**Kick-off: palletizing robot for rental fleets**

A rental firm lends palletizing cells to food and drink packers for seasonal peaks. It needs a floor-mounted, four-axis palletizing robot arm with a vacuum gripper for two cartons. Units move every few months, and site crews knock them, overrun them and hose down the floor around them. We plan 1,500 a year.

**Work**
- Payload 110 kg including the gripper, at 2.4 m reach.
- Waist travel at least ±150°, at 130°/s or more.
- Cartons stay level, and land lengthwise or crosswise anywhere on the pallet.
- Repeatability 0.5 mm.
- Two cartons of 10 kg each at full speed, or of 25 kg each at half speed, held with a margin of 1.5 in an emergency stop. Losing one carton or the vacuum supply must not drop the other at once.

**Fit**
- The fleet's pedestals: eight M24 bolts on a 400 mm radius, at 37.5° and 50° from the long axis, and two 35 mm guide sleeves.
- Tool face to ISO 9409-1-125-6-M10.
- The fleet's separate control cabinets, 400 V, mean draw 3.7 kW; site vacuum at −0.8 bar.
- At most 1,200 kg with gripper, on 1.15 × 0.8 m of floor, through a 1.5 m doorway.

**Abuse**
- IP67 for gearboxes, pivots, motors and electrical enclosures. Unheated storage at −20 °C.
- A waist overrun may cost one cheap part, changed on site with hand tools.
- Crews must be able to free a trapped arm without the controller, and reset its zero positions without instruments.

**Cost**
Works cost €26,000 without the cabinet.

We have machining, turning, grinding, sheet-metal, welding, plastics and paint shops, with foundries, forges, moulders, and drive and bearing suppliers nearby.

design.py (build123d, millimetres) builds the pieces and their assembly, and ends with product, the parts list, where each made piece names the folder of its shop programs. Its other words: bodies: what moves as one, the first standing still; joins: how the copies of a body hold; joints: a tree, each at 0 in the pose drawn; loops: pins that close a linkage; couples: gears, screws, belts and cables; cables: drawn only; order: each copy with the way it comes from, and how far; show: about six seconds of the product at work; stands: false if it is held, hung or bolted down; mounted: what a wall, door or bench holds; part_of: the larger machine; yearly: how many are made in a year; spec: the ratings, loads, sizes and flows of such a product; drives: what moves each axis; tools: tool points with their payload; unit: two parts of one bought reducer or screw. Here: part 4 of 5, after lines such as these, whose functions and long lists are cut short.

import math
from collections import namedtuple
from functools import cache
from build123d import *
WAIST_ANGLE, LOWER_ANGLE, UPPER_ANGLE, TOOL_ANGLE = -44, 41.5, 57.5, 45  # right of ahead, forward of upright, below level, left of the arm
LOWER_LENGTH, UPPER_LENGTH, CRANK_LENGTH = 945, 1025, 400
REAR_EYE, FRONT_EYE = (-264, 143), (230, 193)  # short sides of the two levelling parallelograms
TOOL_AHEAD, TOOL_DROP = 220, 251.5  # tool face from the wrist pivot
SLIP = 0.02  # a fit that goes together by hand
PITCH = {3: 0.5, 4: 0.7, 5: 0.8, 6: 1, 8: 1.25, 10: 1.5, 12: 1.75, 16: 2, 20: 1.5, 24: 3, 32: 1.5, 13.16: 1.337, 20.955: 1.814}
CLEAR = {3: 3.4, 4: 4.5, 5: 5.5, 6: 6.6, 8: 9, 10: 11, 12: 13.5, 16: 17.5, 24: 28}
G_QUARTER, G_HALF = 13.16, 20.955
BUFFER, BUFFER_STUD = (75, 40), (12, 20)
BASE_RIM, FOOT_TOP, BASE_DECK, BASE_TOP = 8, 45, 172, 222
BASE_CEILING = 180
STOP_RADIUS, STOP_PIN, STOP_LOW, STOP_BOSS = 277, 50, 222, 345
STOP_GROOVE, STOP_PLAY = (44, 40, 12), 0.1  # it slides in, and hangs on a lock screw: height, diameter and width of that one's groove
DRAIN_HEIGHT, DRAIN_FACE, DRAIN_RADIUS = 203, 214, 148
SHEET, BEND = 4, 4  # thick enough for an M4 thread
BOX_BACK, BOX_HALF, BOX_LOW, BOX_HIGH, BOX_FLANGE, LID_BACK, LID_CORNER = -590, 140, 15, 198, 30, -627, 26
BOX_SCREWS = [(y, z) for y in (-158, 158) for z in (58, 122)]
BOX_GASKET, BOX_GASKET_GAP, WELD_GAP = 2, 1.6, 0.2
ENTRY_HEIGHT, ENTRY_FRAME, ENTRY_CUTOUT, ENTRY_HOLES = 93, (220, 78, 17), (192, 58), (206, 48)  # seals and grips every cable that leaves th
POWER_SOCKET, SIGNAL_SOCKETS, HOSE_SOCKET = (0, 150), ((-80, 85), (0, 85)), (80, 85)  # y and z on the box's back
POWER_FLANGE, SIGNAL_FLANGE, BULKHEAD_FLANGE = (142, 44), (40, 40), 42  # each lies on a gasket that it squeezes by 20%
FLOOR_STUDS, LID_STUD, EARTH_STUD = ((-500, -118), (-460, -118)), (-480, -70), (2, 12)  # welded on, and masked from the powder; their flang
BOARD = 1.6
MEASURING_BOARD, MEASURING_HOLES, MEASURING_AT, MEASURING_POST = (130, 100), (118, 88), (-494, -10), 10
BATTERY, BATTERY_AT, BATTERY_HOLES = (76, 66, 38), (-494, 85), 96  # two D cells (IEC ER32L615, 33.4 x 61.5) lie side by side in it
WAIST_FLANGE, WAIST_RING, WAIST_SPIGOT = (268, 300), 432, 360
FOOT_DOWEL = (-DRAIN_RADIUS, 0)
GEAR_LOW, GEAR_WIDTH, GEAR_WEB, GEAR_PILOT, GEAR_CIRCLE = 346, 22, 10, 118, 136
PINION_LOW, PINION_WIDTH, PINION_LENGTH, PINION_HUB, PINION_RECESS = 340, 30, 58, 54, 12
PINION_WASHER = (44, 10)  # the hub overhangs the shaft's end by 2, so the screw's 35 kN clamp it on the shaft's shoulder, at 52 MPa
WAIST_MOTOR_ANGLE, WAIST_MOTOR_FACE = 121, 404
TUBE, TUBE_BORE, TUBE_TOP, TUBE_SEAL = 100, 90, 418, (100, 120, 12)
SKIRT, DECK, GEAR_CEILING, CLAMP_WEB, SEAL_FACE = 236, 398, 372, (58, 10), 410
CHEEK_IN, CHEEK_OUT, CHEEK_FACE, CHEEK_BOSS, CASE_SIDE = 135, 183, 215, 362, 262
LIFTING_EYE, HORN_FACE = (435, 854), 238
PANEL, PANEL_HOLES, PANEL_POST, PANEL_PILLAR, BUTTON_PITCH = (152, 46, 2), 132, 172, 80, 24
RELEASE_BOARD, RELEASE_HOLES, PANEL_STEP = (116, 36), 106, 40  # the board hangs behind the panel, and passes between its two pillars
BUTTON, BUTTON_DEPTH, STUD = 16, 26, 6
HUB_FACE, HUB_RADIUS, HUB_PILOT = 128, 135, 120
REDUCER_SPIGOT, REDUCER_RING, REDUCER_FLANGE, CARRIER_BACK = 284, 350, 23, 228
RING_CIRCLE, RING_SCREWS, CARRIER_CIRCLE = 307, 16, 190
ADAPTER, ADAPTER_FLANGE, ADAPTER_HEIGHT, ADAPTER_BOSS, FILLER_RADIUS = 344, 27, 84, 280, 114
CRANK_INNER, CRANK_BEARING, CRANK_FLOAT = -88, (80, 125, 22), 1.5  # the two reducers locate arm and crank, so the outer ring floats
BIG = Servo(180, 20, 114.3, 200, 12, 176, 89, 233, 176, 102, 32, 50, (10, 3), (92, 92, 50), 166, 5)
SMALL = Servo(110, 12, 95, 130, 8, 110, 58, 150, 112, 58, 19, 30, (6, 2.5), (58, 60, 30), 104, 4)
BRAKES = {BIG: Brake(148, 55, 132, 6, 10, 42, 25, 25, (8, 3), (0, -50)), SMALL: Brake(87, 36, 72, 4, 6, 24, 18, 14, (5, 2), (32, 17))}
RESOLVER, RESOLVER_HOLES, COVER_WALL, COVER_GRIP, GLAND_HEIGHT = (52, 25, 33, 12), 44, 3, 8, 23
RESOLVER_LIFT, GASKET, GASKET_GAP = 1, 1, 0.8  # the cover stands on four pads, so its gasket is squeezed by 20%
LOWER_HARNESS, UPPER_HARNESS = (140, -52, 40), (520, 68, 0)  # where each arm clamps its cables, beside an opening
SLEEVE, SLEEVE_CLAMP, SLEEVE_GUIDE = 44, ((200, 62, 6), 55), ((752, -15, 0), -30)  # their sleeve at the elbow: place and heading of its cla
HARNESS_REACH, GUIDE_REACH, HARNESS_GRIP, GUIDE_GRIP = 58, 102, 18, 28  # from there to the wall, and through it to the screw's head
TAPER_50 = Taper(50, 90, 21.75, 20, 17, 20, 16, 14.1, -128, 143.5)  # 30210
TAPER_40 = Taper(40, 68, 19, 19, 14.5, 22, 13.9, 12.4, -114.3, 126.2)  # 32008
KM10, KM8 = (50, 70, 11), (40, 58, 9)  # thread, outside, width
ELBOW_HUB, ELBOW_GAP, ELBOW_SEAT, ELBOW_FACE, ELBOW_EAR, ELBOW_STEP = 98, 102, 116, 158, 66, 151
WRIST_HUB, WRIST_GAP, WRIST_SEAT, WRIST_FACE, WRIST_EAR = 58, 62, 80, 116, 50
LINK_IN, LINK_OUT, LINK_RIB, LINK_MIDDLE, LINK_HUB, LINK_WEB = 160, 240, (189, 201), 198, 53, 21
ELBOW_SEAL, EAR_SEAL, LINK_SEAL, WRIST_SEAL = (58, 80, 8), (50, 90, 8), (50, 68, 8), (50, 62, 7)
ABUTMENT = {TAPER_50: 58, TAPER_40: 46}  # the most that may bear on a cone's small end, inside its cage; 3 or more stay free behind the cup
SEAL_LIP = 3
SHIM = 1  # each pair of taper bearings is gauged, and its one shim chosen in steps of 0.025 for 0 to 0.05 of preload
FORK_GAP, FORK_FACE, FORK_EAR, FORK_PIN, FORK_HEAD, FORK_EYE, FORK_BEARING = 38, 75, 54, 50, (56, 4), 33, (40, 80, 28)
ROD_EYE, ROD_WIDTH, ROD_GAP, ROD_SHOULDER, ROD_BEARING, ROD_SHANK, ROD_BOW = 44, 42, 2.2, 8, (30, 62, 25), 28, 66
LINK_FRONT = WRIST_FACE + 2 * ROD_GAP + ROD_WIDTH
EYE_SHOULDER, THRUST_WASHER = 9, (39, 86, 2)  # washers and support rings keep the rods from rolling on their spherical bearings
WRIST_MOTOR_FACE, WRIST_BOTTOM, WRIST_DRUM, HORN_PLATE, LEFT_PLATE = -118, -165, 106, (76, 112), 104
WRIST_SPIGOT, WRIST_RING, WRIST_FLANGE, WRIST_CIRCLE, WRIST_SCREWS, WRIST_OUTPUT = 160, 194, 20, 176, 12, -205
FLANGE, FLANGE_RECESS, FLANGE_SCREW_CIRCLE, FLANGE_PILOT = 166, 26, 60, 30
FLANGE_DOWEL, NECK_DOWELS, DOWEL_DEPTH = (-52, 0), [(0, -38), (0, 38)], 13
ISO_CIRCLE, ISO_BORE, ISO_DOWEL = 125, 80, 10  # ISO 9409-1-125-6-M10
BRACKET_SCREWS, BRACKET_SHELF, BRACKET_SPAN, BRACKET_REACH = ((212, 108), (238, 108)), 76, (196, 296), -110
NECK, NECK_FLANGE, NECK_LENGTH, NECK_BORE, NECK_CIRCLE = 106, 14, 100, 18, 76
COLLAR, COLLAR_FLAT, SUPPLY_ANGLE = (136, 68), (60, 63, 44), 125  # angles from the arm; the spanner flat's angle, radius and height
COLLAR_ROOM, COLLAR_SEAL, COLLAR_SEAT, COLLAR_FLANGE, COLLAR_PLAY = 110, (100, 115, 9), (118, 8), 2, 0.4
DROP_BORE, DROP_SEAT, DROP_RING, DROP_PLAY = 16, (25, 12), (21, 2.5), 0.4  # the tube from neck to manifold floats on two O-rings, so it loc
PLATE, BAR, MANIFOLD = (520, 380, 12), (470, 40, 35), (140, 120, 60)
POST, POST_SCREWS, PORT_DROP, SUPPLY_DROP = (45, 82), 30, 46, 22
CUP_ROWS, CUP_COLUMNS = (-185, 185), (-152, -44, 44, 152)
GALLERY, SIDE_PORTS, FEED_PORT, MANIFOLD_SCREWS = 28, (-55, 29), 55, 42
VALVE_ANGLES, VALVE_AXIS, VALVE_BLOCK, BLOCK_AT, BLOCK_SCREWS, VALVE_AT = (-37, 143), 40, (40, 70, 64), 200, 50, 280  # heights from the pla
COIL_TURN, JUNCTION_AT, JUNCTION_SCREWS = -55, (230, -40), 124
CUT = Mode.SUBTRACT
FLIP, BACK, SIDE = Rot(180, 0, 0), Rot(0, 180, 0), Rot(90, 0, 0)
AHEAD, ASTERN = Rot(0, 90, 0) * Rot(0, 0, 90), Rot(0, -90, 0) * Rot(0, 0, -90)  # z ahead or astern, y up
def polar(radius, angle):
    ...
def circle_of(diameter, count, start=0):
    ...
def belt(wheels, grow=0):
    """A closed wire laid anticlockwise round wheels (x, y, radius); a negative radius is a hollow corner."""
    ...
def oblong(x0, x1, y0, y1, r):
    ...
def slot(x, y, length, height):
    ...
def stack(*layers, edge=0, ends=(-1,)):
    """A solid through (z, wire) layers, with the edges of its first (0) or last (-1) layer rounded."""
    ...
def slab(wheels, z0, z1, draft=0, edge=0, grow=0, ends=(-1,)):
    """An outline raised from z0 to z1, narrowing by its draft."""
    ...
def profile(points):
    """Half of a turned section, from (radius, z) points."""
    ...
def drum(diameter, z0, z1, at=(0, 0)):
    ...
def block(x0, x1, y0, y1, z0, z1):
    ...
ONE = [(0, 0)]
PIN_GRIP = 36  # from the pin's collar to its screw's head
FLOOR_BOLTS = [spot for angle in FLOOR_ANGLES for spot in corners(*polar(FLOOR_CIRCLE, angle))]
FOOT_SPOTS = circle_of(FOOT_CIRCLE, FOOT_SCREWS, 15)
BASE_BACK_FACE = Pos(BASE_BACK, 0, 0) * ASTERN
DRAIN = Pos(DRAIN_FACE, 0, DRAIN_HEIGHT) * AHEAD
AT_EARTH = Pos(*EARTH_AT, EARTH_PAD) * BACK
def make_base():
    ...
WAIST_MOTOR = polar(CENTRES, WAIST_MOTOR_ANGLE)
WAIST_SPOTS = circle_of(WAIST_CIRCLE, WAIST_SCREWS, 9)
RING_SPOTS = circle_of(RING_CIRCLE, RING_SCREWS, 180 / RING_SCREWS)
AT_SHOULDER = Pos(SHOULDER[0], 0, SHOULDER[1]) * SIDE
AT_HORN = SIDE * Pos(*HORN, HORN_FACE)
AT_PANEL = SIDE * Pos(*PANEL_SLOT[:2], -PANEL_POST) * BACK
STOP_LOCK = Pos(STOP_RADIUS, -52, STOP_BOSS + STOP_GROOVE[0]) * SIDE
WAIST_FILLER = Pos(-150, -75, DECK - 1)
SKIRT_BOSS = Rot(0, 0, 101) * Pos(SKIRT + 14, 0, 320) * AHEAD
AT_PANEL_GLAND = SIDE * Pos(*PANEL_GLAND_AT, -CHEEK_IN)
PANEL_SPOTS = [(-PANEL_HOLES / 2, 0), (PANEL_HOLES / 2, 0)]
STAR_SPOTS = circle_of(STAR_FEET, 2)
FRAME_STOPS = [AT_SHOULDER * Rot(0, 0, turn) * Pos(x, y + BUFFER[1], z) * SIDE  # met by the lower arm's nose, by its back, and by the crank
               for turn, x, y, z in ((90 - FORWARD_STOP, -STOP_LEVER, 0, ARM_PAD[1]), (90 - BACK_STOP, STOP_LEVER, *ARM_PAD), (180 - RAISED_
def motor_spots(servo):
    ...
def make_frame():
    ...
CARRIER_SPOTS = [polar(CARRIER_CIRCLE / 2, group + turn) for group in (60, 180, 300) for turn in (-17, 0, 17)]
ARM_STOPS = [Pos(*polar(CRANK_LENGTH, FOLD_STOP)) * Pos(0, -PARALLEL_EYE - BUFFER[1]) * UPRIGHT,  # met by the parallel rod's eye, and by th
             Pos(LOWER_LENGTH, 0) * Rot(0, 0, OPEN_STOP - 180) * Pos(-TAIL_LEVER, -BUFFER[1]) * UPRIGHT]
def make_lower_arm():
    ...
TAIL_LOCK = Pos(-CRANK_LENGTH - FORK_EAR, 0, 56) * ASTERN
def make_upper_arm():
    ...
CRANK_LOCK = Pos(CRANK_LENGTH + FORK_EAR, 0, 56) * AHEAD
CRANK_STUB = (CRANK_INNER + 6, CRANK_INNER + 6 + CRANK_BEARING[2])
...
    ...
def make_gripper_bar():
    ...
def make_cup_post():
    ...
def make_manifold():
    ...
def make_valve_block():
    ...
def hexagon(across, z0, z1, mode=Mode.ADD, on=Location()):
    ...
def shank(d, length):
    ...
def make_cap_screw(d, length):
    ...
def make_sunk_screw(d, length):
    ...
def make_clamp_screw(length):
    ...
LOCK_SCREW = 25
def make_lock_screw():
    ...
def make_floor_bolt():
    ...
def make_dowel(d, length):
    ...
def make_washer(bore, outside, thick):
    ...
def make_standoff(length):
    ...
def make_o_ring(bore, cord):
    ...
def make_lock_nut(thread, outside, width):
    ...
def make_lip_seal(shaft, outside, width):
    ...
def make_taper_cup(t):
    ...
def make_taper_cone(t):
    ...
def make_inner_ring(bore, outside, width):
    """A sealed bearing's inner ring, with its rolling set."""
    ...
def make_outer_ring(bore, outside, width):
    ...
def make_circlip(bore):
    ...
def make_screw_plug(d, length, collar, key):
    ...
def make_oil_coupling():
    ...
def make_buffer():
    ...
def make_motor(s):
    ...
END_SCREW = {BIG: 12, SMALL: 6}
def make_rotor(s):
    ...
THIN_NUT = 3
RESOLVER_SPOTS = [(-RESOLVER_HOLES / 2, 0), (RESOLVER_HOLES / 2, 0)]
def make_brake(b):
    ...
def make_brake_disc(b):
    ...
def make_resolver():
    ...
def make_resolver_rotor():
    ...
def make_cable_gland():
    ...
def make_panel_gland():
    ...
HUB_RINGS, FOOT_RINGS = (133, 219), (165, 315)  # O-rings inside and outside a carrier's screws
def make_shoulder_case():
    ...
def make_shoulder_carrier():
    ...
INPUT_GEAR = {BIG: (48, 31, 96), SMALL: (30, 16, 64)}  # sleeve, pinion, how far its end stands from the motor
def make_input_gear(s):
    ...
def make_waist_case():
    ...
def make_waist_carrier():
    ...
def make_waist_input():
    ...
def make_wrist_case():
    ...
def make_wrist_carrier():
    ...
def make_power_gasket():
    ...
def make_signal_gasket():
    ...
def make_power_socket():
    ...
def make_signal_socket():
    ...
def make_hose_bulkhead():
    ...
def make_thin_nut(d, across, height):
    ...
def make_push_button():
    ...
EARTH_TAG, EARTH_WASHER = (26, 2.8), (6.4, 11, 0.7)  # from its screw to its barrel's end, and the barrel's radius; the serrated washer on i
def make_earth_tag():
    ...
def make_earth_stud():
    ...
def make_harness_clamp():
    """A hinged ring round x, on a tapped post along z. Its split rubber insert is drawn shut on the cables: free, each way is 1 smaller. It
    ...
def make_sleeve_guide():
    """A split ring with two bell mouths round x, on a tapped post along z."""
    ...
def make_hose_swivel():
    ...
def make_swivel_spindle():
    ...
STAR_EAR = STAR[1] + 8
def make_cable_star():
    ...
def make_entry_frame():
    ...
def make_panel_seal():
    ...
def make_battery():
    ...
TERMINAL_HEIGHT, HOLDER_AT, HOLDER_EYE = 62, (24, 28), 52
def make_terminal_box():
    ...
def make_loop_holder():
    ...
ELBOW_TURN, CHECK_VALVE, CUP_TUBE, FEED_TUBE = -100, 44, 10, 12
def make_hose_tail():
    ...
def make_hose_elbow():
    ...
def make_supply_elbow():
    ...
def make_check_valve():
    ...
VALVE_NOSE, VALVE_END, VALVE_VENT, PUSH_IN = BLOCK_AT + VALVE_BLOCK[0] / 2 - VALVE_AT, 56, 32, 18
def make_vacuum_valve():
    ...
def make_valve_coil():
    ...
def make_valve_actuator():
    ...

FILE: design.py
def make_vacuum_switch():
    with BuildPart() as switch:
        revolve(profile([*shank(G_QUARTER, 9), (G_QUARTER / 2, 0), (G_QUARTER / 2, 8), (0, 8)]), Axis.Z)
        hexagon(17, 0, 8)
        add(slab(oblong(-18, 18, -17, 17, 3), 8, 46, edge=2))
        add(block(-11, 11, 16.4, 17, 20, 40), mode=CUT)  # its display
    return switch.part


def make_vent_filter():
    with BuildPart() as vent:
        revolve(profile([*shank(G_QUARTER, 9), (G_QUARTER / 2, 0), (8, 0), (7, 26, 3), (0, 26)]), Axis.Z)
        hexagon(17, 0, 6)
    return vent.part


def make_junction_block():
    with BuildPart() as box:
        add(slab(oblong(-22, 22, -JUNCTION_SCREWS / 2 - 8, JUNCTION_SCREWS / 2 + 8, 6), 0, 6))
        add(slab(oblong(-24, 24, -54, 54, 3), 5, 50, edge=2))
        add(slab(oblong(-22, 22, -4, 52, 3), 49, 92, edge=3))
        add([drum(CLEAR[6], 0, 6, spot) for spot in JUNCTION_SPOTS], mode=CUT)
    return box.part


def make_push_in_fitting(tube):
    r = tube / 2
    with BuildPart() as fitting:
        revolve(profile([(0, -9), (G_QUARTER / 2 - 0.8, -9), (G_QUARTER / 2, -8.2), (G_QUARTER / 2, 0), (r + 3, 0), (r + 3, PUSH_IN - 3), (r + 1.5, PUSH_IN - 3), (r + 1.5, PUSH_IN), (0, PUSH_IN)]), Axis.Z)
        hexagon(tube + 7, 0, 6)
        add([drum(tube - 3, -9, 0), drum(tube + 0.2, 0, PUSH_IN)], mode=CUT)
    return fitting.part


CUP = (120, 80, 28)  # oval, along the carton
CUP_PLATE = (slot(0, 0, 44, 24), -18, -15)  # of its stud, moulded into the rubber


def make_cup_fitting():
    with BuildPart() as fitting:
        revolve(profile([(0, -15), (6, -15), (6, -6), (G_QUARTER / 2, -6), (G_QUARTER / 2, 8.7), (G_QUARTER / 2 - 0.8, 9.5), (0, 9.5)]), Axis.Z)
        hexagon(17, -6, 0)
        add(slab(*CUP_PLATE))
        add(drum(6, -18, 10), mode=CUT)
    return fitting.part


def make_suction_cup():
    lip, height = slot(0, 0, *CUP[:2]), CUP[2]
    with BuildPart() as cup:
        revolve(profile([(0, -6), (28, -6, 2), (28, -21), (0, -21)]), Axis.Z)
        add([drum(12, -5, -17, spot) for spot in circle_of(62, 6)], mode=CUT)
        add(stack((-20, belt(lip, -10)), (2 - height, belt(lip)), (-height, belt(lip))))
        add([stack((-23, belt(lip, -11)), (-height, belt(lip, -2))), drum(12, -6, -height), slab(*CUP_PLATE)], mode=CUT)
    return cup.part


# ================================================================ where the links stand
BASE = Rot(0, 0, -90)
FRAME = BASE * Rot(0, 0, WAIST_ANGLE)
RIGHT = FRAME * AT_SHOULDER
LEFT = RIGHT * BACK
LOWER = RIGHT * Rot(0, 0, 90 - LOWER_ANGLE)
CRANK = RIGHT * Rot(0, 0, 180 - UPPER_ANGLE)
ELBOW = RIGHT * Pos(*polar(LOWER_LENGTH, 90 - LOWER_ANGLE))
UPPER = ELBOW * Rot(0, 0, -UPPER_ANGLE)
WRIST = ELBOW * Pos(*polar(UPPER_LENGTH, -UPPER_ANGLE))
HAND = WRIST * TOOL_AXIS
OUTPUT = HAND * Rot(0, 0, TOOL_ANGLE)
TOOL = OUTPUT * Pos(0, 0, -TOOL_DROP)
FORKS = [CRANK * Pos(CRANK_LENGTH, 0, 0), UPPER * Pos(-CRANK_LENGTH, 0, 0)]
PARALLEL = RIGHT * Pos(*polar(CRANK_LENGTH, 180 - UPPER_ANGLE)) * Rot(0, 0, 90 - LOWER_ANGLE)
LOWER_TIE = RIGHT * Pos(*REAR_EYE, HORN_FACE + ROD_GAP + ROD_WIDTH / 2) * Rot(0, 0, 90 - LOWER_ANGLE)
UPPER_TIE = ELBOW * Pos(*FRONT_EYE, LINK_FRONT - ROD_GAP - ROD_WIDTH / 2) * Rot(0, 0, -UPPER_ANGLE)
PINS = [FRAME * AT_HORN, ELBOW * AT_LINK_REAR, ELBOW * AT_LINK_FRONT, WRIST * AT_WRIST_HORN]
ELBOWS, WRISTS = [ELBOW, ELBOW * FLIP], [WRIST, WRIST * FLIP]
CHEEKS, HUBS = [RIGHT, LEFT], [LOWER, CRANK * FLIP]
ADAPTER_FACE = CHEEK_FACE + REDUCER_FLANGE
MOTORS = [FRAME * Pos(*WAIST_MOTOR, WAIST_MOTOR_FACE) * Rot(0, 0, 90), *[side * Pos(0, 0, ADAPTER_FACE + ADAPTER_HEIGHT) for side in CHEEKS]]
ROTORS = [FRAME * Pos(*WAIST_MOTOR, WAIST_MOTOR_FACE) * Rot(0, 0, WAIST_MOTOR_ANGLE), *MOTORS[1:]]
WRIST_MOTOR = [WRIST * WRIST_TOP]
GEAR = FRAME * Rot(0, 0, WAIST_MOTOR_ANGLE)
RESOLVERS, RESOLVER_ROTORS = [[at * Pos(0, 0, s.pocket + BRAKES[s].length) for at, s in zip(places, (BIG, BIG, BIG, SMALL))] for places in ([*MOTORS, WRIST_MOTOR[0] * Rot(0, 0, 180)], ROTORS + WRIST_MOTOR)]
GLANDS = [at * Pos(0, 0, BIG.length) * AT_GLAND for at in MOTORS]
RELEASE, PANEL_GLAND = FRAME * AT_PANEL, FRAME * AT_PANEL_GLAND
PANEL_FRONT, RELEASE_TOP = PANEL_PILLAR + PANEL[2], PANEL_PILLAR - PANEL_STEP
SOCKETS, ENTRY, EARTH = BASE * AT_BOX_BACK, BASE * AT_ENTRY, BASE * AT_EARTH
STUDS = [BASE * Pos(*FLOOR_STUDS[0], FLOOR_HEIGHT) * Rot(0, 0, 180), BASE * Pos(*FLOOR_STUDS[1], FLOOR_HEIGHT), BASE * Pos(*LID_STUD, LID_HEIGHT) * BACK]
TAGS = [EARTH, *[stud * Pos(0, 0, EARTH_STUD[0]) for stud in STUDS]]
PINION_END = ROTORS[0] * Pos(0, 0, PINION_LOW + PINION_RECESS - WAIST_MOTOR_FACE) * FLIP
BUFFERS = [FRAME * on for on in FRAME_STOPS] + [LOWER * on for on in ARM_STOPS]
LOCKS = [FRAME * Pos(STOP_RADIUS, -STOP_GROOVE[1] / 2 - LOCK_SCREW, STOP_LOCK.position.Z) * SIDE, *[on * Pos(0, 0, (FORK_PIN - SLIP) / 2 + LOCK_SCREW - FORK_EAR) for on in (CRANK * CRANK_LOCK, UPPER * TAIL_LOCK)]]

CLAMPS = [LOWER * Pos(*LOWER_HARNESS), UPPER * Pos(*UPPER_HARNESS), UPPER * Pos(*SLEEVE_CLAMP[0]) * Rot(0, 0, SLEEVE_CLAMP[1])]
GUIDE = LOWER * Pos(*SLEEVE_GUIDE[0]) * Rot(0, 0, SLEEVE_GUIDE[1])
SHELF = WRIST * AT_SHELF
UNION = HAND * Pos(0, 0, COLLAR_MIDDLE - TOOL_DROP)
UNION_ENDS, SUPPLY = [UNION, UNION * FLIP], UNION * SUPPLY_PORT
DECK_PLATE = TOOL * Pos(0, 0, -NECK_LENGTH)
BARS = [DECK_PLATE * Pos(0, y, -PLATE[2]) for y in CUP_COLUMNS]
UNDER_BARS = DECK_PLATE * Pos(0, 0, -PLATE[2] - BAR[2])
POSTS = [UNDER_BARS * Pos(x, y) * Rot(0, 0, 180 * (x > 0)) for x, y in CUP_SPOTS]
DROP = UNDER_BARS * Pos(0, 0, -DROP_SEAT[1])
OUTLETS = [UNDER_BARS * (MANIFOLD_SIDES[y > 0] * Pos(SIDE_PORTS[x * y < 0], 0) if abs(y) > MANIFOLD[1] / 2 else Pos(0, math.copysign(GALLERY, y)) * MANIFOLD_ENDS[x > 0]) for x, y in CUP_SPOTS]
INLETS, CHECKS = [post * POST_PORT for post in POSTS], [UNDER_BARS * port for port in MANIFOLD_SUPPLIES]
TAILS = [check * Pos(0, 0, CHECK_VALVE) for check in CHECKS]
BLOCKS = [DECK_PLATE * place for place in AT_BLOCKS]
FEEDS = [*[block * FLIP for block in BLOCKS], *[UNDER_BARS * side * Pos(FEED_PORT, 0) for side in MANIFOLD_SIDES]]
VALVES = [DECK_PLATE * Rot(0, 0, turn) * Pos(VALVE_AT, 0, VALVE_AXIS) for turn in VALVE_ANGLES]
VALVE_OUTLETS = [valve * Pos(VALVE_END, 0, 0) * AHEAD * Rot(0, 0, ELBOW_TURN) for valve in VALVES]
COILS, VENTS = [valve * Rot(0, 0, COIL_TURN) for valve in VALVES], [valve * SIDE * Pos(0, 0, VALVE_VENT) for valve in VALVES]
JUNCTION = DECK_PLATE * Pos(*JUNCTION_AT)


def at(piece, places, z=0, spots=ONE, turn=Location()):
    """Copies of a piece: at each place, z along its axis, on each spot."""
    return [place * Pos(*spot, z) * turn * piece for place in places for spot in spots]


if __name__ == "__main__":
    screw = make_cap_screw
    assembly = Compound(children=[
        BASE * make_base(),  # Base-1
        *at(make_floor_bolt(), [BASE], FOOT_TOP - 2, FLOOR_BOLTS),  # Floor bolt
        BASE * make_cable_tube(),  # Cable tube-1
        BASE * Pos(0, 0, TUBE_FOOT - 8) * make_tube_bush(),  # Tube bush-1
        BASE * make_connector_box(),  # Connector box-1
        BASE * Pos(0, 0, BOX_HIGH) * make_box_rim(),  # Box rim-1
        BASE * Pos(0, 0, RIM_TOP) * make_box_gasket(),  # Box gasket-1
        BASE * Pos(0, 0, LID_HEIGHT) * make_box_lid(),  # Box lid-1
        BASE * make_box_floor(),  # Box floor-1
        *at(screw(6, 12), [BASE * BASE_BACK_FACE], SHEET, BOX_SCREWS),  # Box screw
        *at(screw(4, 10), [BASE], LID_HEIGHT + SHEET, LID_SPOTS),  # Lid screw
        ENTRY * make_entry_frame(),  # Entry frame-1
        *at(screw(4, 20), [ENTRY], ENTRY_FRAME[2], ENTRY_SPOTS),  # Entry screw
        SOCKETS * Pos(*POWER_SOCKET) * make_power_gasket(),  # Power gasket-1
        SOCKETS * Pos(*POWER_SOCKET, GASKET_GAP) * make_power_socket(),  # Power socket-1
        *at(make_signal_gasket(), [SOCKETS], 0, SIGNAL_SOCKETS),  # Signal gasket
        *at(make_signal_socket(), [SOCKETS], GASKET_GAP, SIGNAL_SOCKETS),  # Signal socket
        *at(screw(4, 10), [SOCKETS], GASKET_GAP + 4, SOCKET_SPOTS),  # Socket screw
        SOCKETS * Pos(*HOSE_SOCKET) * make_washer(32, BULKHEAD_FLANGE, BOX_GASKET),  # Bulkhead seal-1
        SOCKETS * Pos(*HOSE_SOCKET, BOX_GASKET_GAP) * make_hose_bulkhead(),  # Hose bulkhead-1
        SOCKETS * Pos(*HOSE_SOCKET, -SHEET - 6) * make_thin_nut(32, 38, 6),  # Bulkhead nut-1
        *at(make_earth_stud(), STUDS),  # Earth stud
        *at(make_earth_tag(), TAGS),  # Earth tag
        *at(make_washer(*EARTH_WASHER), TAGS, 1),  # Earth washer
        EARTH * Pos(0, 0, 1 + EARTH_WASHER[2]) * screw(6, 12),  # Earth screw-1
        *at(make_thin_nut(6, 10, 5.2), TAGS[1:], 1 + EARTH_WASHER[2]),  # Earth nut
        FRAME * make_hose_swivel(),  # Hose swivel-1
        BASE * make_swivel_spindle(),  # Swivel spindle-1
        FRAME * make_cable_star(),  # Cable star-1
        *at(screw(8, 45), [FRAME], STAR_EAR, STAR_SPOTS),  # Star screw
        *at(make_harness_clamp(), CLAMPS),  # Harness clamp
        *at(make_clamp_screw(30), CLAMPS, HARNESS_REACH + HARNESS_GRIP),  # Clamp screw
        GUIDE * make_sleeve_guide(),  # Sleeve guide-1
        GUIDE * Pos(0, 0, GUIDE_REACH + GUIDE_GRIP) * make_clamp_screw(40),  # Guide screw-1
        *at(make_standoff(MEASURING_POST), [BASE], FLOOR_HEIGHT, MEASURING_SPOTS),  # Board standoff
        BASE * Pos(*MEASURING_AT, FLOOR_HEIGHT + MEASURING_POST) * make_measuring_board(),  # Measuring board-1
        *at(screw(4, 8), [BASE], FLOOR_HEIGHT + MEASURING_POST + BOARD, MEASURING_SPOTS),  # Board screw
        BASE * Pos(*BATTERY_AT, FLOOR_HEIGHT) * make_battery(),  # Battery-1
        *at(screw(4, 8), [BASE], FLOOR_HEIGHT + 4, BATTERY_SPOTS),  # Battery screw

        FRAME * make_waist_case(),  # Waist reducer case-1
        BASE * make_waist_carrier(),  # Waist reducer carrier-1
        GEAR * make_waist_input(),  # Waist reducer input-1
        *at(screw(16, 65), [BASE], BASE_CEILING + 2, FOOT_SPOTS, FLIP),  # Foot screw
        *at(screw(12, 50), [FRAME], WAIST_FLANGE[0], WAIST_SPOTS, FLIP),  # Waist screw
        BASE * Pos(0, 0, BASE_TOP + 0.8) * make_o_ring(FOOT_RINGS[1], 3),  # Foot O-ring-1
        BASE * Pos(0, 0, BASE_TOP + 0.8) * make_o_ring(FOOT_RINGS[0], 3),  # Foot pilot O-ring-1
        *at(make_o_ring(12, 2), [BASE * Pos(DRAIN_RADIUS, 0, BASE_TOP), TOOL * Pos(*DRAIN_SPOT, FLANGE_HEIGHT)], -0.5),  # Drain O-ring
        FRAME * Pos(0, 0, WAIST_FLANGE[1] + 12) * make_o_ring(355, 3),  # Waist O-ring-1
        GEAR * Pos(0, 0, GEAR_LOW) * make_centre_gear(),  # Centre gear-1
        *at(screw(8, 25), [GEAR], GEAR_LOW + GEAR_WEB, GEAR_HOLES.spots),  # Gear screw
        ROTORS[0] * Pos(0, 0, PINION_LOW - WAIST_MOTOR_FACE) * make_waist_pinion(),  # Waist pinion-1
        PINION_END * make_pinion_washer(),  # Pinion washer-1
        PINION_END * Pos(0, 0, PINION_WASHER[1]) * make_sunk_screw(12, 35),  # Pinion screw-1
        FRAME * Pos(0, 0, SEAL_FACE) * FLIP * make_lip_seal(*TUBE_SEAL),  # Tube seal-1
        *at(make_dowel(12, 30), [BASE * Pos(*FOOT_DOWEL, BASE_TOP), *[hub * Pos(CARRIER_CIRCLE / 2, 0, HUB_FACE) for hub in HUBS]], -15),  # Dowel

        FRAME * make_frame(),  # Frame-1
        FRAME * Pos(STOP_RADIUS, 0, 0) * make_stop_pin(),  # Stop pin-1
        *at(make_lock_screw(), LOCKS),  # Lock screw
        *at(make_buffer(), BUFFERS),  # Buffer
        FRAME * SKIRT_BOSS * make_screw_plug(12, 10, 17, 6),  # Blanking plug-1
        *at(make_oil_coupling(), [BASE * DRAIN, *[motor * Pos(*FILLERS[0]) for motor in MOTORS[1:]]]),  # Oil coupling
        *at(make_screw_plug(G_HALF, 14, 26, 10), [FRAME * WAIST_FILLER, *[motor * Pos(*FILLERS[1]) for motor in MOTORS[1:]]]),  # Oil plug
        *at(make_standoff(PANEL_PILLAR), [RELEASE], 0, PANEL_SPOTS),  # Panel pillar
        *at(make_standoff(PANEL_STEP), [RELEASE], RELEASE_TOP, RELEASE_SPOTS),  # Panel standoff
        RELEASE * Pos(0, 0, RELEASE_TOP - BOARD) * make_release_board(),  # Release board-1
        *at(make_thin_nut(4, 7, 3.2), [RELEASE], RELEASE_TOP - BOARD, RELEASE_SPOTS, FLIP),  # Board nut
        RELEASE * Pos(0, 0, PANEL_PILLAR) * make_release_panel(),  # Release panel-1
        RELEASE * Pos(0, 0, PANEL_PILLAR) * make_panel_seal(),  # Panel seal-1
        PANEL_GLAND * make_panel_gland(),  # Panel gland-1
        *at(make_push_button(), [RELEASE], PANEL_FRONT, BUTTON_SPOTS),  # Release button
        *at(make_thin_nut(BUTTON, 18, THIN_NUT), [RELEASE], PANEL_PILLAR - THIN_NUT, BUTTON_SPOTS),  # Button nut
        *at(make_washer(4.1, 7.2, 1), [RELEASE], PANEL_FRONT, PANEL_SPOTS + RELEASE_SPOTS),  # Panel washer
        *at(screw(4, 10), [RELEASE], PANEL_FRONT + 1, PANEL_SPOTS + RELEASE_SPOTS),  # Panel screw

        *at(make_shoulder_case(), CHEEKS),  # Shoulder reducer case
        *at(make_shoulder_carrier(), HUBS),  # Shoulder reducer carrier
        *at(make_input_gear(BIG), ROTORS[1:]),  # Shoulder reducer input
        *at(screw(12, 70), ROTORS[1:], -INPUT_GEAR[BIG][2], turn=FLIP),  # Input screw
        *at(screw(16, 120), HUBS, CARRIER_BACK, CARRIER_SPOTS),  # Carrier screw
        *at(make_o_ring(HUB_RINGS[1], 3), HUBS, HUB_FACE + 0.8),  # Hub O-ring
        *at(make_o_ring(HUB_RINGS[0], 3), HUBS, HUB_FACE + 0.8),  # Hub pilot O-ring
        *at(make_o_ring(279, 3), CHEEKS, ADAPTER_FACE + 4),  # Adapter O-ring
        *at(make_motor_adapter(), CHEEKS, ADAPTER_FACE),  # Motor adapter
        *at(screw(12, 70), CHEEKS, ADAPTER_FACE + ADAPTER_FLANGE, RING_SPOTS),  # Ring screw

        *at(make_motor(BIG), MOTORS),  # Motor
        *at(make_rotor(BIG), ROTORS),  # Motor rotor
        *at(make_o_ring(119, 3), MOTORS, 0.8),  # Motor O-ring
        *at(screw(12, 35), MOTORS, BIG.plate, motor_spots(BIG)),  # Motor screw
        *at(make_brake(BRAKES[BIG]), MOTORS, BIG.pocket),  # Brake
        *at(make_brake_disc(BRAKES[BIG]), ROTORS, BIG.pocket),  # Brake disc
        *at(make_brake_spacer(), ROTORS, BIG.pocket + BRAKES[BIG].hub_length),  # Brake spacer
        *at(screw(6, 65), MOTORS, BIG.pocket + BRAKES[BIG].length, circle_of(BRAKES[BIG].circle, 3, 90)),  # Brake screw
        *at(make_resolver(), RESOLVERS),  # Resolver
        *at(make_resolver_rotor(), RESOLVER_ROTORS, RESOLVER_LIFT),  # Resolver rotor
        *at(make_thin_nut(RESOLVER[3], 17, THIN_NUT), RESOLVER_ROTORS, RESOLVER[1] - THIN_NUT),  # Resolver nut
        *at(screw(3, 25), RESOLVERS, 20, RESOLVER_SPOTS),  # Resolver screw
        *at(make_motor_gasket(), MOTORS, BIG.length - GASKET_GAP),  # Motor gasket
        *at(make_motor_cover(), MOTORS, BIG.length),  # Motor cover
        *at(screw(5, 20), MOTORS, BIG.length + COVER_GRIP, cover_spots(BIG)),  # Motor cover screw
        *at(make_cable_gland(), GLANDS),  # Cable gland

        LOWER * make_lower_arm(),  # Lower arm-1
        CRANK * make_crank(),  # Crank-1
        CRANK * Pos(0, 0, CRANK_STUB[0]) * make_inner_ring(*CRANK_BEARING),  # Crank bearing inner-1
        CRANK * Pos(0, 0, CRANK_STUB[0]) * make_outer_ring(*CRANK_BEARING),  # Crank bearing outer-1
        UPPER * make_upper_arm(),  # Upper arm-1
        ELBOW * make_elbow_shaft(),  # Elbow shaft-1
        ELBOWS[1] * Pos(0, 0, ELBOW_HUB) * make_elbow_spacer(),  # Elbow spacer-1
        ELBOWS[1] * Pos(0, 0, ELBOW_CONE - SHIM) * make_washer(TAPER_50.bore, ABUTMENT[TAPER_50], SHIM),  # Elbow shim-1
        *at(make_lip_seal(*ELBOW_SEAL), ELBOWS, ELBOW_GAP + SEAL_LIP),  # Elbow seal
        *at(make_taper_cup(TAPER_50), ELBOWS, ELBOW_SEAT),  # Elbow bearing cup
        *at(make_taper_cone(TAPER_50), ELBOWS, ELBOW_SEAT),  # Elbow bearing cone
        *at(make_lock_nut(*KM10), ELBOWS, ELBOW_NUT),  # Elbow nut
        ELBOW * Pos(0, 0, ELBOW_FACE) * FLIP * make_lip_seal(*EAR_SEAL),  # Ear seal-1
        ELBOWS[1] * Pos(0, 0, ELBOW_FACE) * make_elbow_cap(),  # Elbow cap-1

        PARALLEL * make_parallel_rod(),  # Parallel rod-1
        *at(make_fork_pin(), FORKS),  # Fork pin
        *at(make_fork_bush(), FORKS),  # Fork bush
        *at(make_sunk_screw(10, 35), FORKS, FORK_FACE),  # Fork screw
        *at(make_support_ring(), FORKS, -FORK_EYE),  # Support ring
        *at(make_inner_ring(*FORK_BEARING), FORKS, -FORK_BEARING[2] / 2),  # Fork bearing inner
        *at(make_outer_ring(*FORK_BEARING), FORKS, -FORK_BEARING[2] / 2),  # Fork bearing outer
        *at(make_circlip(FORK_BEARING[1]), FORKS, FORK_BEARING[2] / 2),  # Fork circlip
        WRIST * Pos(0, 0, WRIST_HUB) * make_wrist_spacer(),  # Wrist spacer-1
        ELBOW * Pos(0, 0, ELBOW_STEP) * make_pivot_spacer(),  # Pivot spacer-1
        *at(make_washer(TAPER_40.bore, ABUTMENT[TAPER_40], SHIM), [WRIST * Pos(0, 0, WRIST_CONE), ELBOW * Pos(0, 0, LINK_RIB[1])], -SHIM),  # Pivot shim

        ELBOW * make_elbow_link(),  # Elbow link-1
        ELBOW * Pos(0, 0, LINK_RIB[0]) * make_link_spacer(),  # Link spacer-1
        ELBOW * Pos(0, 0, LINK_IN) * make_lip_seal(*LINK_SEAL),  # Link seal-1
        *at(make_taper_cup(TAPER_40), small_tapers := [*[side * Pos(0, 0, WRIST_SEAT) for side in WRISTS], ELBOW * Pos(0, 0, LINK_RIB[0]) * FLIP, ELBOW * Pos(0, 0, LINK_RIB[1])]),  # Pivot bearing cup
        *at(make_taper_cone(TAPER_40), small_tapers),  # Pivot bearing cone
        *at(make_lock_nut(*KM8), [*[side * Pos(0, 0, WRIST_NUT) for side in WRISTS], ELBOW * Pos(0, 0, LINK_NUT)]),  # Pivot nut
        *at(make_pivot_cap(), [*[side * Pos(0, 0, WRIST_FACE) for side in WRISTS], ELBOW * Pos(0, 0, LINK_OUT)]),  # Pivot cap
        LOWER_TIE * make_lower_rod(),  # Lower rod-1
        UPPER_TIE * make_upper_rod(),  # Upper rod-1
        *at(make_rod_pin(), PINS),  # Rod pin
        *at(screw(10, 25), PINS, -PIN_GRIP, turn=FLIP),  # Pin screw
        *at(make_inner_ring(*ROD_BEARING), PINS, ROD_COLLAR),  # Rod bearing inner
        *at(make_outer_ring(*ROD_BEARING), PINS, ROD_COLLAR),  # Rod bearing outer
        *at(make_circlip(ROD_BEARING[1]), PINS, ROD_CLAMP),  # Rod circlip
        *at(make_thrust_washer(), [pin * Pos(0, 0, z) for pin in PINS for z in (0, ROD_COVER_TOP - 6 - THRUST_WASHER[2])]),  # Thrust washer
        *at(make_rod_cover(), PINS),  # Rod cover
        *at(make_sunk_screw(10, 35), PINS, ROD_COVER_TOP),  # Rod cover screw

        WRIST * make_wrist_housing(),  # Wrist housing-1
        WRIST * make_wrist_shaft(),  # Wrist shaft-1
        *at(make_lip_seal(*WRIST_SEAL), WRISTS, WRIST_GAP + SEAL_LIP),  # Wrist seal
        *at(make_screw_plug(G_QUARTER, 12, 18, 6), [*[WRIST * on for on in WRIST_FILLERS], TOOL * FLANGE_PLUG]),  # Wrist plug
        HAND * make_wrist_case(),  # Wrist reducer case-1
        OUTPUT * make_wrist_carrier(),  # Wrist reducer carrier-1
        *at(make_input_gear(SMALL), WRIST_MOTOR),  # Wrist reducer input
        *at(screw(6, 50), WRIST_MOTOR, -INPUT_GEAR[SMALL][2], turn=FLIP),  # Wrist input screw
        HAND * Pos(0, 0, WRIST_BOTTOM + 7) * make_o_ring(155, 3),  # Wrist O-ring-1
        *at(screw(8, 35), [HAND], WRIST_BOTTOM - WRIST_FLANGE, WRIST_SPOTS, FLIP),  # Wrist screw
        *at(make_motor(SMALL), WRIST_MOTOR),  # Wrist motor
        *at(make_rotor(SMALL), WRIST_MOTOR),  # Wrist motor rotor
        *at(make_o_ring(100, 3), WRIST_MOTOR, 0.8),  # Wrist motor O-ring
        *at(screw(8, 25), WRIST_MOTOR, SMALL.plate, motor_spots(SMALL)),  # Wrist motor screw
        *at(make_brake(BRAKES[SMALL]), WRIST_MOTOR, SMALL.pocket),  # Wrist brake
        *at(make_brake_disc(BRAKES[SMALL]), WRIST_MOTOR, SMALL.pocket),  # Wrist brake disc
        *at(make_wrist_brake_spacer(), WRIST_MOTOR, SMALL.pocket + BRAKES[SMALL].hub_length),  # Wrist brake spacer
        *at(screw(4, 45), WRIST_MOTOR, SMALL.pocket + BRAKES[SMALL].length, circle_of(BRAKES[SMALL].circle, 3, 90)),  # Wrist brake screw
        *at(make_wrist_motor_gasket(), WRIST_MOTOR, SMALL.length - GASKET_GAP),  # Wrist motor gasket
        *at(make_wrist_motor_cover(), WRIST_MOTOR, SMALL.length),  # Wrist motor cover
        *at(screw(4, 20), WRIST_MOTOR, SMALL.length + COVER_GRIP, cover_spots(SMALL)),  # Wrist cover screw
        TOOL * make_tool_flange(),  # Tool flange-1

        *at(screw(10, 35), [TOOL], FLANGE_RECESS, FLANGE_SPOTS, FLIP),  # Flange screw
        WRIST * make_dress_bracket(),  # Dress bracket-1
        *at(screw(6, 12), [WRIST], HORN_PLATE[0] - SHEET, BRACKET_SCREWS, FLIP),  # Bracket screw
        SHELF * make_terminal_box(),  # Terminal box-1
        *at(screw(4, 8), [SHELF], 4, SHELF_TAPS.spots),  # Terminal screw
        SHELF * Pos(*HOLDER_AT, TERMINAL_HEIGHT) * make_loop_holder(),  # Loop holder-1

        TOOL * make_gripper_neck(),  # Gripper neck-1
        *at(make_dowel(ISO_DOWEL, 24), [TOOL * Pos(ISO_CIRCLE / 2, 0, -1), TOOL * Pos(*FLANGE_DOWEL, FLANGE_HEIGHT), *[DECK_PLATE * Pos(*spot) for spot in NECK_DOWELS]], -12),  # Tool dowel
        *at(screw(10, 30), [TOOL], -NECK_FLANGE, ISO_SPOTS, FLIP),  # Tool screw
        UNION * make_neck_collar(),  # Neck collar-1
        *at(make_lip_seal(*COLLAR_SEAL), UNION_ENDS, SEAL_FLOOR),  # Collar seal
        *at(make_collar_bush(), UNION_ENDS, COLLAR[1] / 2, turn=FLIP),  # Collar bush
        SUPPLY * make_supply_elbow(),  # Supply elbow-1
        WRIST * make_collar_stay(),  # Collar stay-1
        *at(screw(6, 16), [WRIST], HORN_PLATE[1] + SHEET, STAY_SPOTS),  # Stay screw
        DROP * make_drop_tube(),  # Drop tube-1
        *at(make_o_ring(*DROP_RING), [DROP * Pos(0, 0, z) for _, _, z, _ in DROP_RECESSES]),  # Drop O-ring
        DECK_PLATE * Pos(0, 0, -PLATE[2]) * make_gripper_plate(),  # Gripper plate-1
        *at(screw(10, 30), [DECK_PLATE], -PLATE[2], NECK_SPOTS, FLIP),  # Neck screw
        *at(make_gripper_bar(), BARS),  # Gripper bar
        *at(make_cup_post(), POSTS),  # Cup post
        *at(screw(6, 60), POSTS, BAR[2] + PLATE[2], POST_SPOTS),  # Post screw
        *at(make_cup_fitting(), POSTS, -POST[1]),  # Cup fitting
        *at(make_suction_cup(), POSTS, -POST[1]),  # Suction cup
        UNDER_BARS * make_manifold(),  # Manifold-1
        *at(screw(6, 70), [UNDER_BARS], -MANIFOLD[2], MANIFOLD_SPOTS, FLIP),  # Manifold screw
        *at(make_check_valve(), CHECKS),  # Check valve
        *at(make_hose_tail(), TAILS),  # Hose tail
        *at(make_push_in_fitting(CUP_TUBE), INLETS + OUTLETS),  # Tube fitting
        *at(make_push_in_fitting(FEED_TUBE), FEEDS),  # Feed fitting
        *at(make_valve_block(), BLOCKS),  # Valve block
        *at(screw(6, 75), BLOCKS, VALVE_BLOCK[2], BLOCK_SPOTS),  # Block screw
        *at(make_vacuum_switch(), BLOCKS, VALVE_BLOCK[2]),  # Vacuum switch
        *at(make_vacuum_valve(), VALVES),  # Vacuum valve
        *at(make_hose_elbow(), VALVE_OUTLETS),  # Hose elbow
        *at(make_valve_coil(), COILS),  # Valve coil
        *at(make_valve_actuator(), VALVES),  # Valve actuator
        *at(make_vent_filter(), VENTS),  # Vent filter
        JUNCTION * make_junction_block(),  # Junction block-1
        *at(screw(6, 16), [JUNCTION], 6, JUNCTION_SPOTS),  # Junction screw
    ])


# ================================================================ the product
WHITE, BRIGHT, BLACK = "#ebebee paint", "ground steel", "blackened steel"


def point(place, x=0, y=0, z=0):
    return [round(v, 3) for v in (place * Pos(x, y, z)).position]


def way(place, x=0, y=0, z=1):
    return [round(v, 6) for v in (place * Pos(x, y, z)).position - place.position]


def n(name, first=1, last=None):
    """The names of a piece's copies, from first to last."""
    return [f"{name}-{k}" for k in range(first, (last or first) + 1)]


def each(k, *names):
    """The kth copy of each piece; of a (piece, count), its kth set of copies."""
    sets = [(name, 1) if isinstance(name, str) else name for name in names]
    return [copy for name, count in sets for copy in n(name, (k - 1) * count + 1, k * count)]


def made(name, material, finish, **more):
    return {name: {"folder": name.lower().replace(" ", "_"), "material": material, "finish": finish, **more}}


def bought(what, finish, grams, material="steel C45", threads=(), **more):
    return {"bought": what, "finish": finish, "material": material, "grams": grams, **({"threads": list(threads)} if threads else {}), **more}


def thread(male, d, z0, z1, spots=ONE, pitch=None):
    return [{"male": male, "d": d, "pitch": pitch or PITCH[d], "from": [x, y, z0], "to": [x, y, z1]} for x, y in spots]


def motor_threads(s):
    return thread(False, BRAKES[s].screw, s.pocket, s.pocket - 14, circle_of(BRAKES[s].circle, 3, 90)) + thread(False, s.cover_screw, s.length, s.length - 15, cover_spots(s))


def rotor_thread(s):
    tail = s.pocket + BRAKES[s].length + RESOLVER[1]
    return thread(False, END_SCREW[s], -s.reach, 2.4 * END_SCREW[s] + 4 - s.reach) + thread(True, RESOLVER[3], tail - 6, tail, pitch=0.75)


def brake_threads(s):
    return thread(False, 3, BRAKES[s].length, BRAKES[s].length - 8, RESOLVER_SPOTS)


def standoff(length, grams):
    return bought(f"brass spacing pillar {length} mm, M4 stud and M4 socket", "brass", grams, "brass", thread(True, 4, 0, -STUD) + thread(False, 4, length, length - 8))


def seal(sizes, grams):
    return bought("rotary shaft seal {} x {} x {}, type A, nbr".format(*sizes), "black rubber", grams, "rubber NBR")


def plug(size, d, length, grams, finish):
    return bought(f"screw plug DIN908 {size}, steel, with its sealing ring", finish, grams, "mild steel S235", thread(True, d, 0, -length))


def shaft_threads(which):
    return [t for d, z0, z1 in SHAFT_THREADS[which] for t in thread(True, d, z0, z1, pitch=NUT_PITCH)]


IRON, ALLOY, SHEET_STEEL, ALUMINIUM = "ductile iron", "alloy steel 42CrMo4", "mild steel S235", "aluminium 6061-T6"
MOTOR, WRIST_SERVO = "AC servo motor 180 flange, 400 V, 5 kW, 24 N m at 2000 rpm, 60 N m peak, 4000 rpm at most, with thermistor and keyed plug", "AC servo motor 110 flange, 400 V, 1.5 kW, 4.8 N m at 3000 rpm, 14.5 N m peak, 4000 rpm at most, with thermistor, split glands and keyed plugs"
WAIST_UNIT, SHOULDER_UNIT = "hollow cycloidal reducer, size 320, 35.6:1, 3100 N m, with main bearings", "cycloidal reducer, size 380, 185:1, 3700 N m, with main bearings and input gear"
WRIST_UNIT = "cycloidal reducer, size 40, 57:1, 410 N m, with main bearings and input gear"
BRAKE, WRIST_BRAKE = "spring-applied holding brake 46 N m, 24 V 40 W, bore 25, 148 x 55, with keyed plug", "spring-applied brake 4 N m, 24 V 20 W, bore 14, 87 x 36, with keyed plug"
RESOLVER_UNIT, VALVE_UNIT, CUP_UNIT = "brushless resolver, size 21, 7 V 8 kHz, with keyway and keyed plug", "impulse solenoid vacuum valve 3/2, bistable, G1/2, 24 V 18 W", "oval nitrile suction cup 120 x 80 on a G1/4 stud with a lock against turning, 450 N at -0.6 bar"
SWIVEL_UNIT = "in-line rotary union for vacuum, on ball bearings, with two ferrules for a hose of 19 mm bore"
BEARINGS = {"Elbow bearing": ("taper roller bearing 30210, 50 x 90 x 21.75", "cone", 362, "cup", 178), "Pivot bearing": ("taper roller bearing 32008, 40 x 68 x 19", "cone", 180, "cup", 90),
            "Crank bearing": ("ball bearing 6016-2RS C3, 80 x 125 x 22", "inner", 470, "outer", 400), "Fork bearing": ("sealed spherical roller bearing 22208, 40 x 80 x 28", "inner", 350, "outer", 220),
            "Rod bearing": ("sealed spherical roller bearing 22206, 30 x 62 x 25", "inner", 210, "outer", 130)}
# Lock nuts, and all screws that turn, hold a pin or pass through the box's walls, are set with medium thread locker; no join says so
# The carrier screws are of class 12.9, tightened to 120 kN
SCREWS = {"Box screw": "M6x12", "Earth screw": "M6x12", "Lid screw": "M4x10", "Entry screw": "M4x20", "Star screw": "M8x45", "Socket screw": "M4x10", "Board screw": "M4x8", "Battery screw": "M4x8", "Foot screw": "M16x65", "Gear screw": "M8x25", "Stay screw": "M6x16", "Panel screw": "M4x10",
          "Input screw": "M12x70", "Carrier screw": "M16x120", "Brake screw": "M6x65", "Resolver screw": "M3x25", "Pin screw": "M10x25", "Wrist input screw": "M6x50", "Wrist brake screw": "M4x45", "Flange screw": "M10x35",
          "Bracket screw": "M6x12", "Terminal screw": "M4x8", "Tool screw": "M10x30", "Neck screw": "M10x30", "Post screw": "M6x60", "Manifold screw": "M6x70", "Block screw": "M6x75", "Junction screw": "M6x16"}
PAINTED_SCREWS = {"Waist screw": "M12x50", "Ring screw": "M12x70", "Motor screw": "M12x35", "Motor cover screw": "M5x20", "Wrist screw": "M8x35", "Wrist motor screw": "M8x25", "Wrist cover screw": "M4x20"}
O_RINGS = {"Foot": "315x3", "Foot pilot": "165x3", "Drain": "12x2", "Hub": "219x3", "Hub pilot": "133x3", "Waist": "355x3", "Adapter": "279x3", "Motor": "119x3", "Wrist": "155x3", "Wrist motor": "100x3", "Drop": "21x2.5"}

pieces = {
    # The iron is of the grade with 400 MPa tensile and 250 MPa yield strength.
    **{name: entry for title in ("Base", "Frame", "Lower arm", "Upper arm", "Crank", "Parallel rod", "Lower rod", "Upper rod", "Elbow link", "Wrist housing", "Motor adapter") for name, entry in made(title, IRON, WHITE).items()},
    **made("Motor cover", "aluminium A380", WHITE), **made("Wrist motor cover", "aluminium A380", WHITE),
    **made("Motor gasket", "rubber NBR", "black rubber"), **made("Wrist motor gasket", "rubber NBR", "black rubber"), **made("Brake spacer", "steel C45", BRIGHT), **made("Wrist brake spacer", "steel C45", BRIGHT),
    **made("Centre gear", ALLOY, BRIGHT), **made("Waist pinion", ALLOY, BRIGHT),
    **made("Elbow shaft", ALLOY, BRIGHT, threads=shaft_threads("elbow")), **made("Wrist shaft", ALLOY, BRIGHT, threads=shaft_threads("wrist")),
    **made("Fork pin", ALLOY, WHITE), **made("Fork bush", "steel C45", WHITE), **made("Rod pin", ALLOY, BRIGHT), **made("Stop pin", "structural steel S355", WHITE), **made("Cable tube", "steel C45", BRIGHT),
    **{name: entry for title in ("Support ring", "Thrust washer", "Tube bush", "Collar bush") for name, entry in made(title, "acetal (POM)", "white plastic").items()},
    **made("Box rim", SHEET_STEEL, WHITE), **made("Box gasket", "rubber NBR", "black rubber"),
    **made("Elbow spacer", "steel C45", BRIGHT), **made("Pivot spacer", "steel C45", BRIGHT), **made("Link spacer", "steel C45", BRIGHT), **made("Wrist spacer", "steel C45", BRIGHT),
    **made("Pinion washer", "steel C45", BRIGHT), **made("Collar stay", SHEET_STEEL, WHITE), **made("Tool flange", "steel C45", BLACK),
    **made("Rod cover", ALUMINIUM, WHITE), **made("Elbow cap", ALUMINIUM, WHITE), **made("Pivot cap", ALUMINIUM, WHITE),
    **made("Connector box", SHEET_STEEL, WHITE), **made("Box lid", SHEET_STEEL, WHITE), **made("Box floor", SHEET_STEEL, WHITE), **made("Dress bracket", SHEET_STEEL, WHITE), **made("Release panel", SHEET_STEEL, "black paint"),
    **made("Measuring board", "FR4", "green"), **made("Release board", "FR4", "green"),
    **{name: entry for title in ("Gripper neck", "Neck collar", "Drop tube", "Gripper plate", "Gripper bar", "Cup post", "Manifold", "Valve block") for name, entry in made(title, ALUMINIUM, "aluminium").items()},
    "Motor": bought(MOTOR, WHITE, 15000, threads=motor_threads(BIG)), "Motor rotor": bought(MOTOR, BRIGHT, 7500, threads=rotor_thread(BIG)),
    "Wrist motor": bought(WRIST_SERVO, WHITE, 4200, threads=motor_threads(SMALL)), "Wrist motor rotor": bought(WRIST_SERVO, BRIGHT, 1500, threads=rotor_thread(SMALL)),
    "Brake": bought(BRAKE, "zinc steel", 3785, threads=brake_threads(BIG)), "Brake disc": bought(BRAKE, BLACK, 415),
    "Wrist brake": bought(WRIST_BRAKE, "zinc steel", 820, threads=brake_threads(SMALL)), "Wrist brake disc": bought(WRIST_BRAKE, BLACK, 80),
    "Resolver": bought(RESOLVER_UNIT, "aluminium", 170), "Resolver rotor": bought(RESOLVER_UNIT, "copper", 90),
    "Waist reducer case": bought(WAIST_UNIT, WHITE, 32000), "Waist reducer carrier": bought(WAIST_UNIT, BRIGHT, 44000, threads=thread(False, 16, BASE_TOP, BASE_TOP + 30, FOOT_SPOTS)),
    "Waist reducer input": bought(WAIST_UNIT, BRIGHT, 3800, threads=thread(False, 8, GEAR_LOW, GEAR_LOW - 19, GEAR_HOLES.spots)),
    "Shoulder reducer case": bought(SHOULDER_UNIT, WHITE, 19000), "Shoulder reducer carrier": bought(SHOULDER_UNIT, BRIGHT, 26000), "Shoulder reducer input": bought(SHOULDER_UNIT, BRIGHT, 560),
    "Wrist reducer case": bought(WRIST_UNIT, WHITE, 4300), "Wrist reducer carrier": bought(WRIST_UNIT, BRIGHT, 4900, threads=thread(False, 10, WRIST_OUTPUT, WRIST_OUTPUT + 17, FLANGE_SPOTS)),
    "Wrist reducer input": bought(WRIST_UNIT, BRIGHT, 130),
    **{f"{name} {ring}": bought(what, BRIGHT, grams, "bearing steel 100Cr6") for name, (what, *rings) in BEARINGS.items() for ring, grams in (rings[:2], rings[2:])},
    **{name: {"bought": f"ISO4762 {size}"} for name, size in SCREWS.items()},
    **{name: {"bought": f"ISO4762 {size}", "finish": WHITE} for name, size in PAINTED_SCREWS.items()},
    **{f"{name} O-ring": {"bought": f"ORING {size}"} for name, size in O_RINGS.items()},
    **{name: {"bought": "ISO10642 M10x35", "finish": WHITE} for name in ("Rod cover screw", "Fork screw")}, "Pinion screw": {"bought": "ISO10642 M12x35"},
    "Clamp screw": {"bought": "ISO7380 M8x30", "finish": WHITE}, "Guide screw": {"bought": "ISO7380 M8x40", "finish": WHITE}, "Earth nut": {"bought": "ISO4032 M6"}, "Board nut": {"bought": "ISO4032 M4"},
    "Elbow shim": bought("precision shim ring 50 x 58 x 1, chosen by thickness", BRIGHT, 5, "spring steel"), "Pivot shim": bought("precision shim ring 40 x 46 x 1, chosen by thickness", BRIGHT, 3, "spring steel"),
    "Lock screw": {"bought": f"ISO4026 M10x{LOCK_SCREW}"}, "Dowel": {"bought": "ISO2338 12x30"}, "Tool dowel": {"bought": "ISO2338 10x24"},
    "Floor bolt": bought("foundation bolt M24, 8.8, with captive washer, drawn down to the mounting plane", BLACK, 330, "bolt steel 23MnB4", thread(True, 24, -20, 2 - FOOT_TOP), hosted=True),
    "Elbow nut": bought("bearing lock nut KM10, M50 x 1.5", BLACK, 150, threads=thread(False, 50, 0, KM10[2], pitch=NUT_PITCH)),
    "Pivot nut": bought("bearing lock nut KM8, M40 x 1.5", BLACK, 85, threads=thread(False, 40, 0, KM8[2], pitch=NUT_PITCH)),
    "Fork circlip": bought("bore circlip DIN 472 80 x 2.5, groove 83.5 x 2.65", BLACK, 22, "spring steel", flexible=True),
    "Rod circlip": bought("bore circlip DIN 472 62 x 2, groove 65 x 2.15", BLACK, 11, "spring steel", flexible=True),
    "Tube seal": seal(TUBE_SEAL, 85), "Elbow seal": seal(ELBOW_SEAL, 39), "Ear seal": seal(EAR_SEAL, 60), "Link seal": seal(LINK_SEAL, 28), "Wrist seal": seal(WRIST_SEAL, 16), "Collar seal": seal(COLLAR_SEAL, 45),
    "Oil plug": plug("G1/2", G_HALF, 14, 46, WHITE), "Wrist plug": plug("G1/4", G_QUARTER, 12, 16, WHITE),
    "Oil coupling": bought("oil quick coupling G1/2 with dust cap", "black plastic", 110, threads=thread(True, G_HALF, 0, -14)),
    "Buffer": bought("solid polyurethane buffer 75 x 40 on an M12 stud, 90 Shore A, 90 kN", "#d8d8d8 plastic", 310, "TPU", thread(True, BUFFER_STUD[0], 0, -BUFFER_STUD[1])),
    "Blanking plug": bought("screw plug M12, nylon", "black plastic", 2, "PA6", thread(True, 12, 0, -10)),
    "Panel gland": bought("cable gland M20 x 1.5, IP68, for a 10 mm cable", "nickel", 32, "brass", thread(True, 20, 0, -8)),
    "Panel seal": bought("rubber edge seal, U section for 2 mm sheet, joined to a ring", "black rubber", 14, "rubber NBR"),
    "Entry frame": bought("split cable entry frame 220 x 78, IP68, with its gasket and twelve strain-relief inserts", "black plastic", 300, "PA6-GF30"),
    "Cable star": bought("split cable star 96 mm for ten cables and a hose, in its clamp with two feet", "black plastic", 210, "PA6"),
    "Cable gland": bought("cable gland M32 x 1.5 for two cables, 13 and 8 mm", WHITE, 75, "brass", thread(True, 32, 0, -8)),
    "Board standoff": standoff(MEASURING_POST, 4), "Panel standoff": standoff(PANEL_STEP, 14), "Panel pillar": standoff(PANEL_PILLAR, 28),
    "Panel washer": bought("bonded sealing washer M4, 4.1 x 7.2 x 1, stainless steel with a nitrile lip", "stainless steel", 0.2, "stainless steel 304"),
    "Power gasket": bought("flange gasket for a heavy-duty panel connector, size 24, nitrile, 1 mm", "black rubber", 3, "rubber NBR"),
    "Signal gasket": bought("flange gasket for a circular connector, 40 x 40, nitrile, 1 mm", "black rubber", 1, "rubber NBR"),
    "Bulkhead seal": bought("flat sealing ring for M32, 32 x 42 x 2, nitrile", "black rubber", 1.5, "rubber NBR"),
    "Power socket": bought("heavy-duty panel connector, size 24, modular, 12 poles of 40 A, 24 of 10 A and earth, 690 V, keyed", "grey paint", 330, "aluminium A380"),
    "Signal socket": bought("circular flange connector, 19 poles, 60 V 5 A, keyed", "nickel", 60, "zinc"),
    "Hose bulkhead": bought("bulkhead hose union M32 x 1.5, with ferrule for a hose of 19 mm bore", "brass", 210, "brass", thread(True, 32, 0, -16)),
    "Bulkhead nut": bought("lock nut M32 x 1.5, brass", "nickel", 22, "brass", thread(False, 32, 0, 6)),
    "Release button": bought("sealed high-current panel push button 16 mm, momentary, 24 V 10 A", "stainless steel", 16, "stainless steel 304", thread(True, BUTTON, 0, -15, pitch=1)),
    "Button nut": bought("panel nut M16 x 1", "nickel", 2, "brass", thread(False, BUTTON, 0, THIN_NUT, pitch=1)),
    "Earth tag": bought("crimp ring terminal M6, 4-6 mm2", "tin", 2, "copper"),
    "Earth washer": bought("serrated lock washer DIN 6798 A 6.4", "zinc steel", 0.4, "spring steel"),
    "Earth stud": bought("flanged earthing weld stud M6 x 12, steel, nickel-plated", "nickel", 5, "mild steel S235", thread(True, 6, EARTH_STUD[0], sum(EARTH_STUD))),
    "Harness clamp": bought("hinged clamp 44 mm with a split rubber insert that grips four lines, 24, 12, 10 and 8 mm, on an M8 tapped post", "black plastic", 90, "PA6-GF30", thread(False, 8, HARNESS_REACH, HARNESS_REACH - 16)),
    "Sleeve guide": bought("split sliding holder for a 44 mm conduit, on an M8 tapped post", "black plastic", 70, "PA6", thread(False, 8, GUIDE_REACH, GUIDE_REACH - 16)),
    "Hose swivel": bought(SWIVEL_UNIT, "nickel", 430, "brass"), "Swivel spindle": bought(SWIVEL_UNIT, "stainless steel", 210, "stainless steel 304"),
    "Resolver nut": bought("thin lock nut M12 x 0.75", "zinc steel", 3, threads=thread(False, RESOLVER[3], 0, THIN_NUT, pitch=0.75)),
    "Battery": bought("backup battery pack 7.2 V 17 Ah, primary, with fuse, lead and plug", "blue plastic", 220, "ABS"),
    "Terminal box": bought("field terminal box 24 V, 8 channels, IP67", "light grey plastic", 380, "PBT-GF30", thread(False, 8, TERMINAL_HEIGHT, TERMINAL_HEIGHT - 14, [HOLDER_AT])),
    "Loop holder": bought("conduit holder 30 mm on an M8 post", "black plastic", 140, "PA6", thread(True, 8, 0, -12)),
    "Hose tail": bought("hose barb fitting G1/2, straight, with ferrule for a hose of 25 mm bore", "nickel", 110, "brass", thread(True, G_HALF, 0, -13)),
    "Hose elbow": bought("hose barb fitting G1/2, 90 degrees, with ferrule for a hose of 25 mm bore", "nickel", 190, "brass", thread(True, G_HALF, 0, -13)),
    "Supply elbow": bought("adjustable elbow G1/2, with ferrule for a hose of 19 mm bore", "zinc steel", 620, "zinc", thread(True, G_HALF, 0, -13)),
    "Check valve": bought("in-line non-return valve for vacuum, G1/2 male and female", "nickel", 130, "brass", thread(True, G_HALF, 0, -13) + thread(False, G_HALF, CHECK_VALVE, CHECK_VALVE - 15)),
    "Feed fitting": bought("straight push-in union, G1/4 stud, for 12 mm tube", "nickel", 22, "brass", thread(True, G_QUARTER, 0, -9)),
    "Tube fitting": bought("straight push-in union, G1/4 stud, for 10 mm tube", "nickel", 18, "brass", thread(True, G_QUARTER, 0, -9)),
    "Vacuum valve": bought(VALVE_UNIT, "#b5764a paint", 1500, "brass", [{"male": True, "d": G_HALF, "pitch": PITCH[G_HALF], "from": [VALVE_NOSE, 0, 0], "to": [VALVE_NOSE - 13, 0, 0]},
                                                                   {"male": False, "d": G_HALF, "pitch": PITCH[G_HALF], "from": [VALVE_END, 0, 0], "to": [VALVE_END - 15, 0, 0]},
                                                                   {"male": False, "d": G_QUARTER, "pitch": PITCH[G_QUARTER], "from": [0, -VALVE_VENT, 0], "to": [0, 11 - VALVE_VENT, 0]}]),
    "Valve coil": bought(VALVE_UNIT, "black plastic", 300, "PA6-GF30"), "Valve actuator": bought(VALVE_UNIT, "aluminium", 400, ALUMINIUM),
    "Vacuum switch": bought("vacuum switch with display, G1/4, 24 V, 0 to -1 bar", "white plastic", 70, "PBT-GF30", thread(True, G_QUARTER, 0, -9)),
    "Vent filter": bought("sintered bronze filter and silencer, G1/4", "bronze", 25, "brass", thread(True, G_QUARTER, 0, -9)),
    "Junction block": bought("sensor and valve distribution block, 4 ports, 24 V 4 A", "light grey plastic", 320, "PBT-GF30"),
    "Cup fitting": bought(CUP_UNIT, "nickel", 25, "brass", thread(True, G_QUARTER, 0, 9.5)), "Suction cup": bought(CUP_UNIT, "black rubber", 90, "rubber NBR"),
}
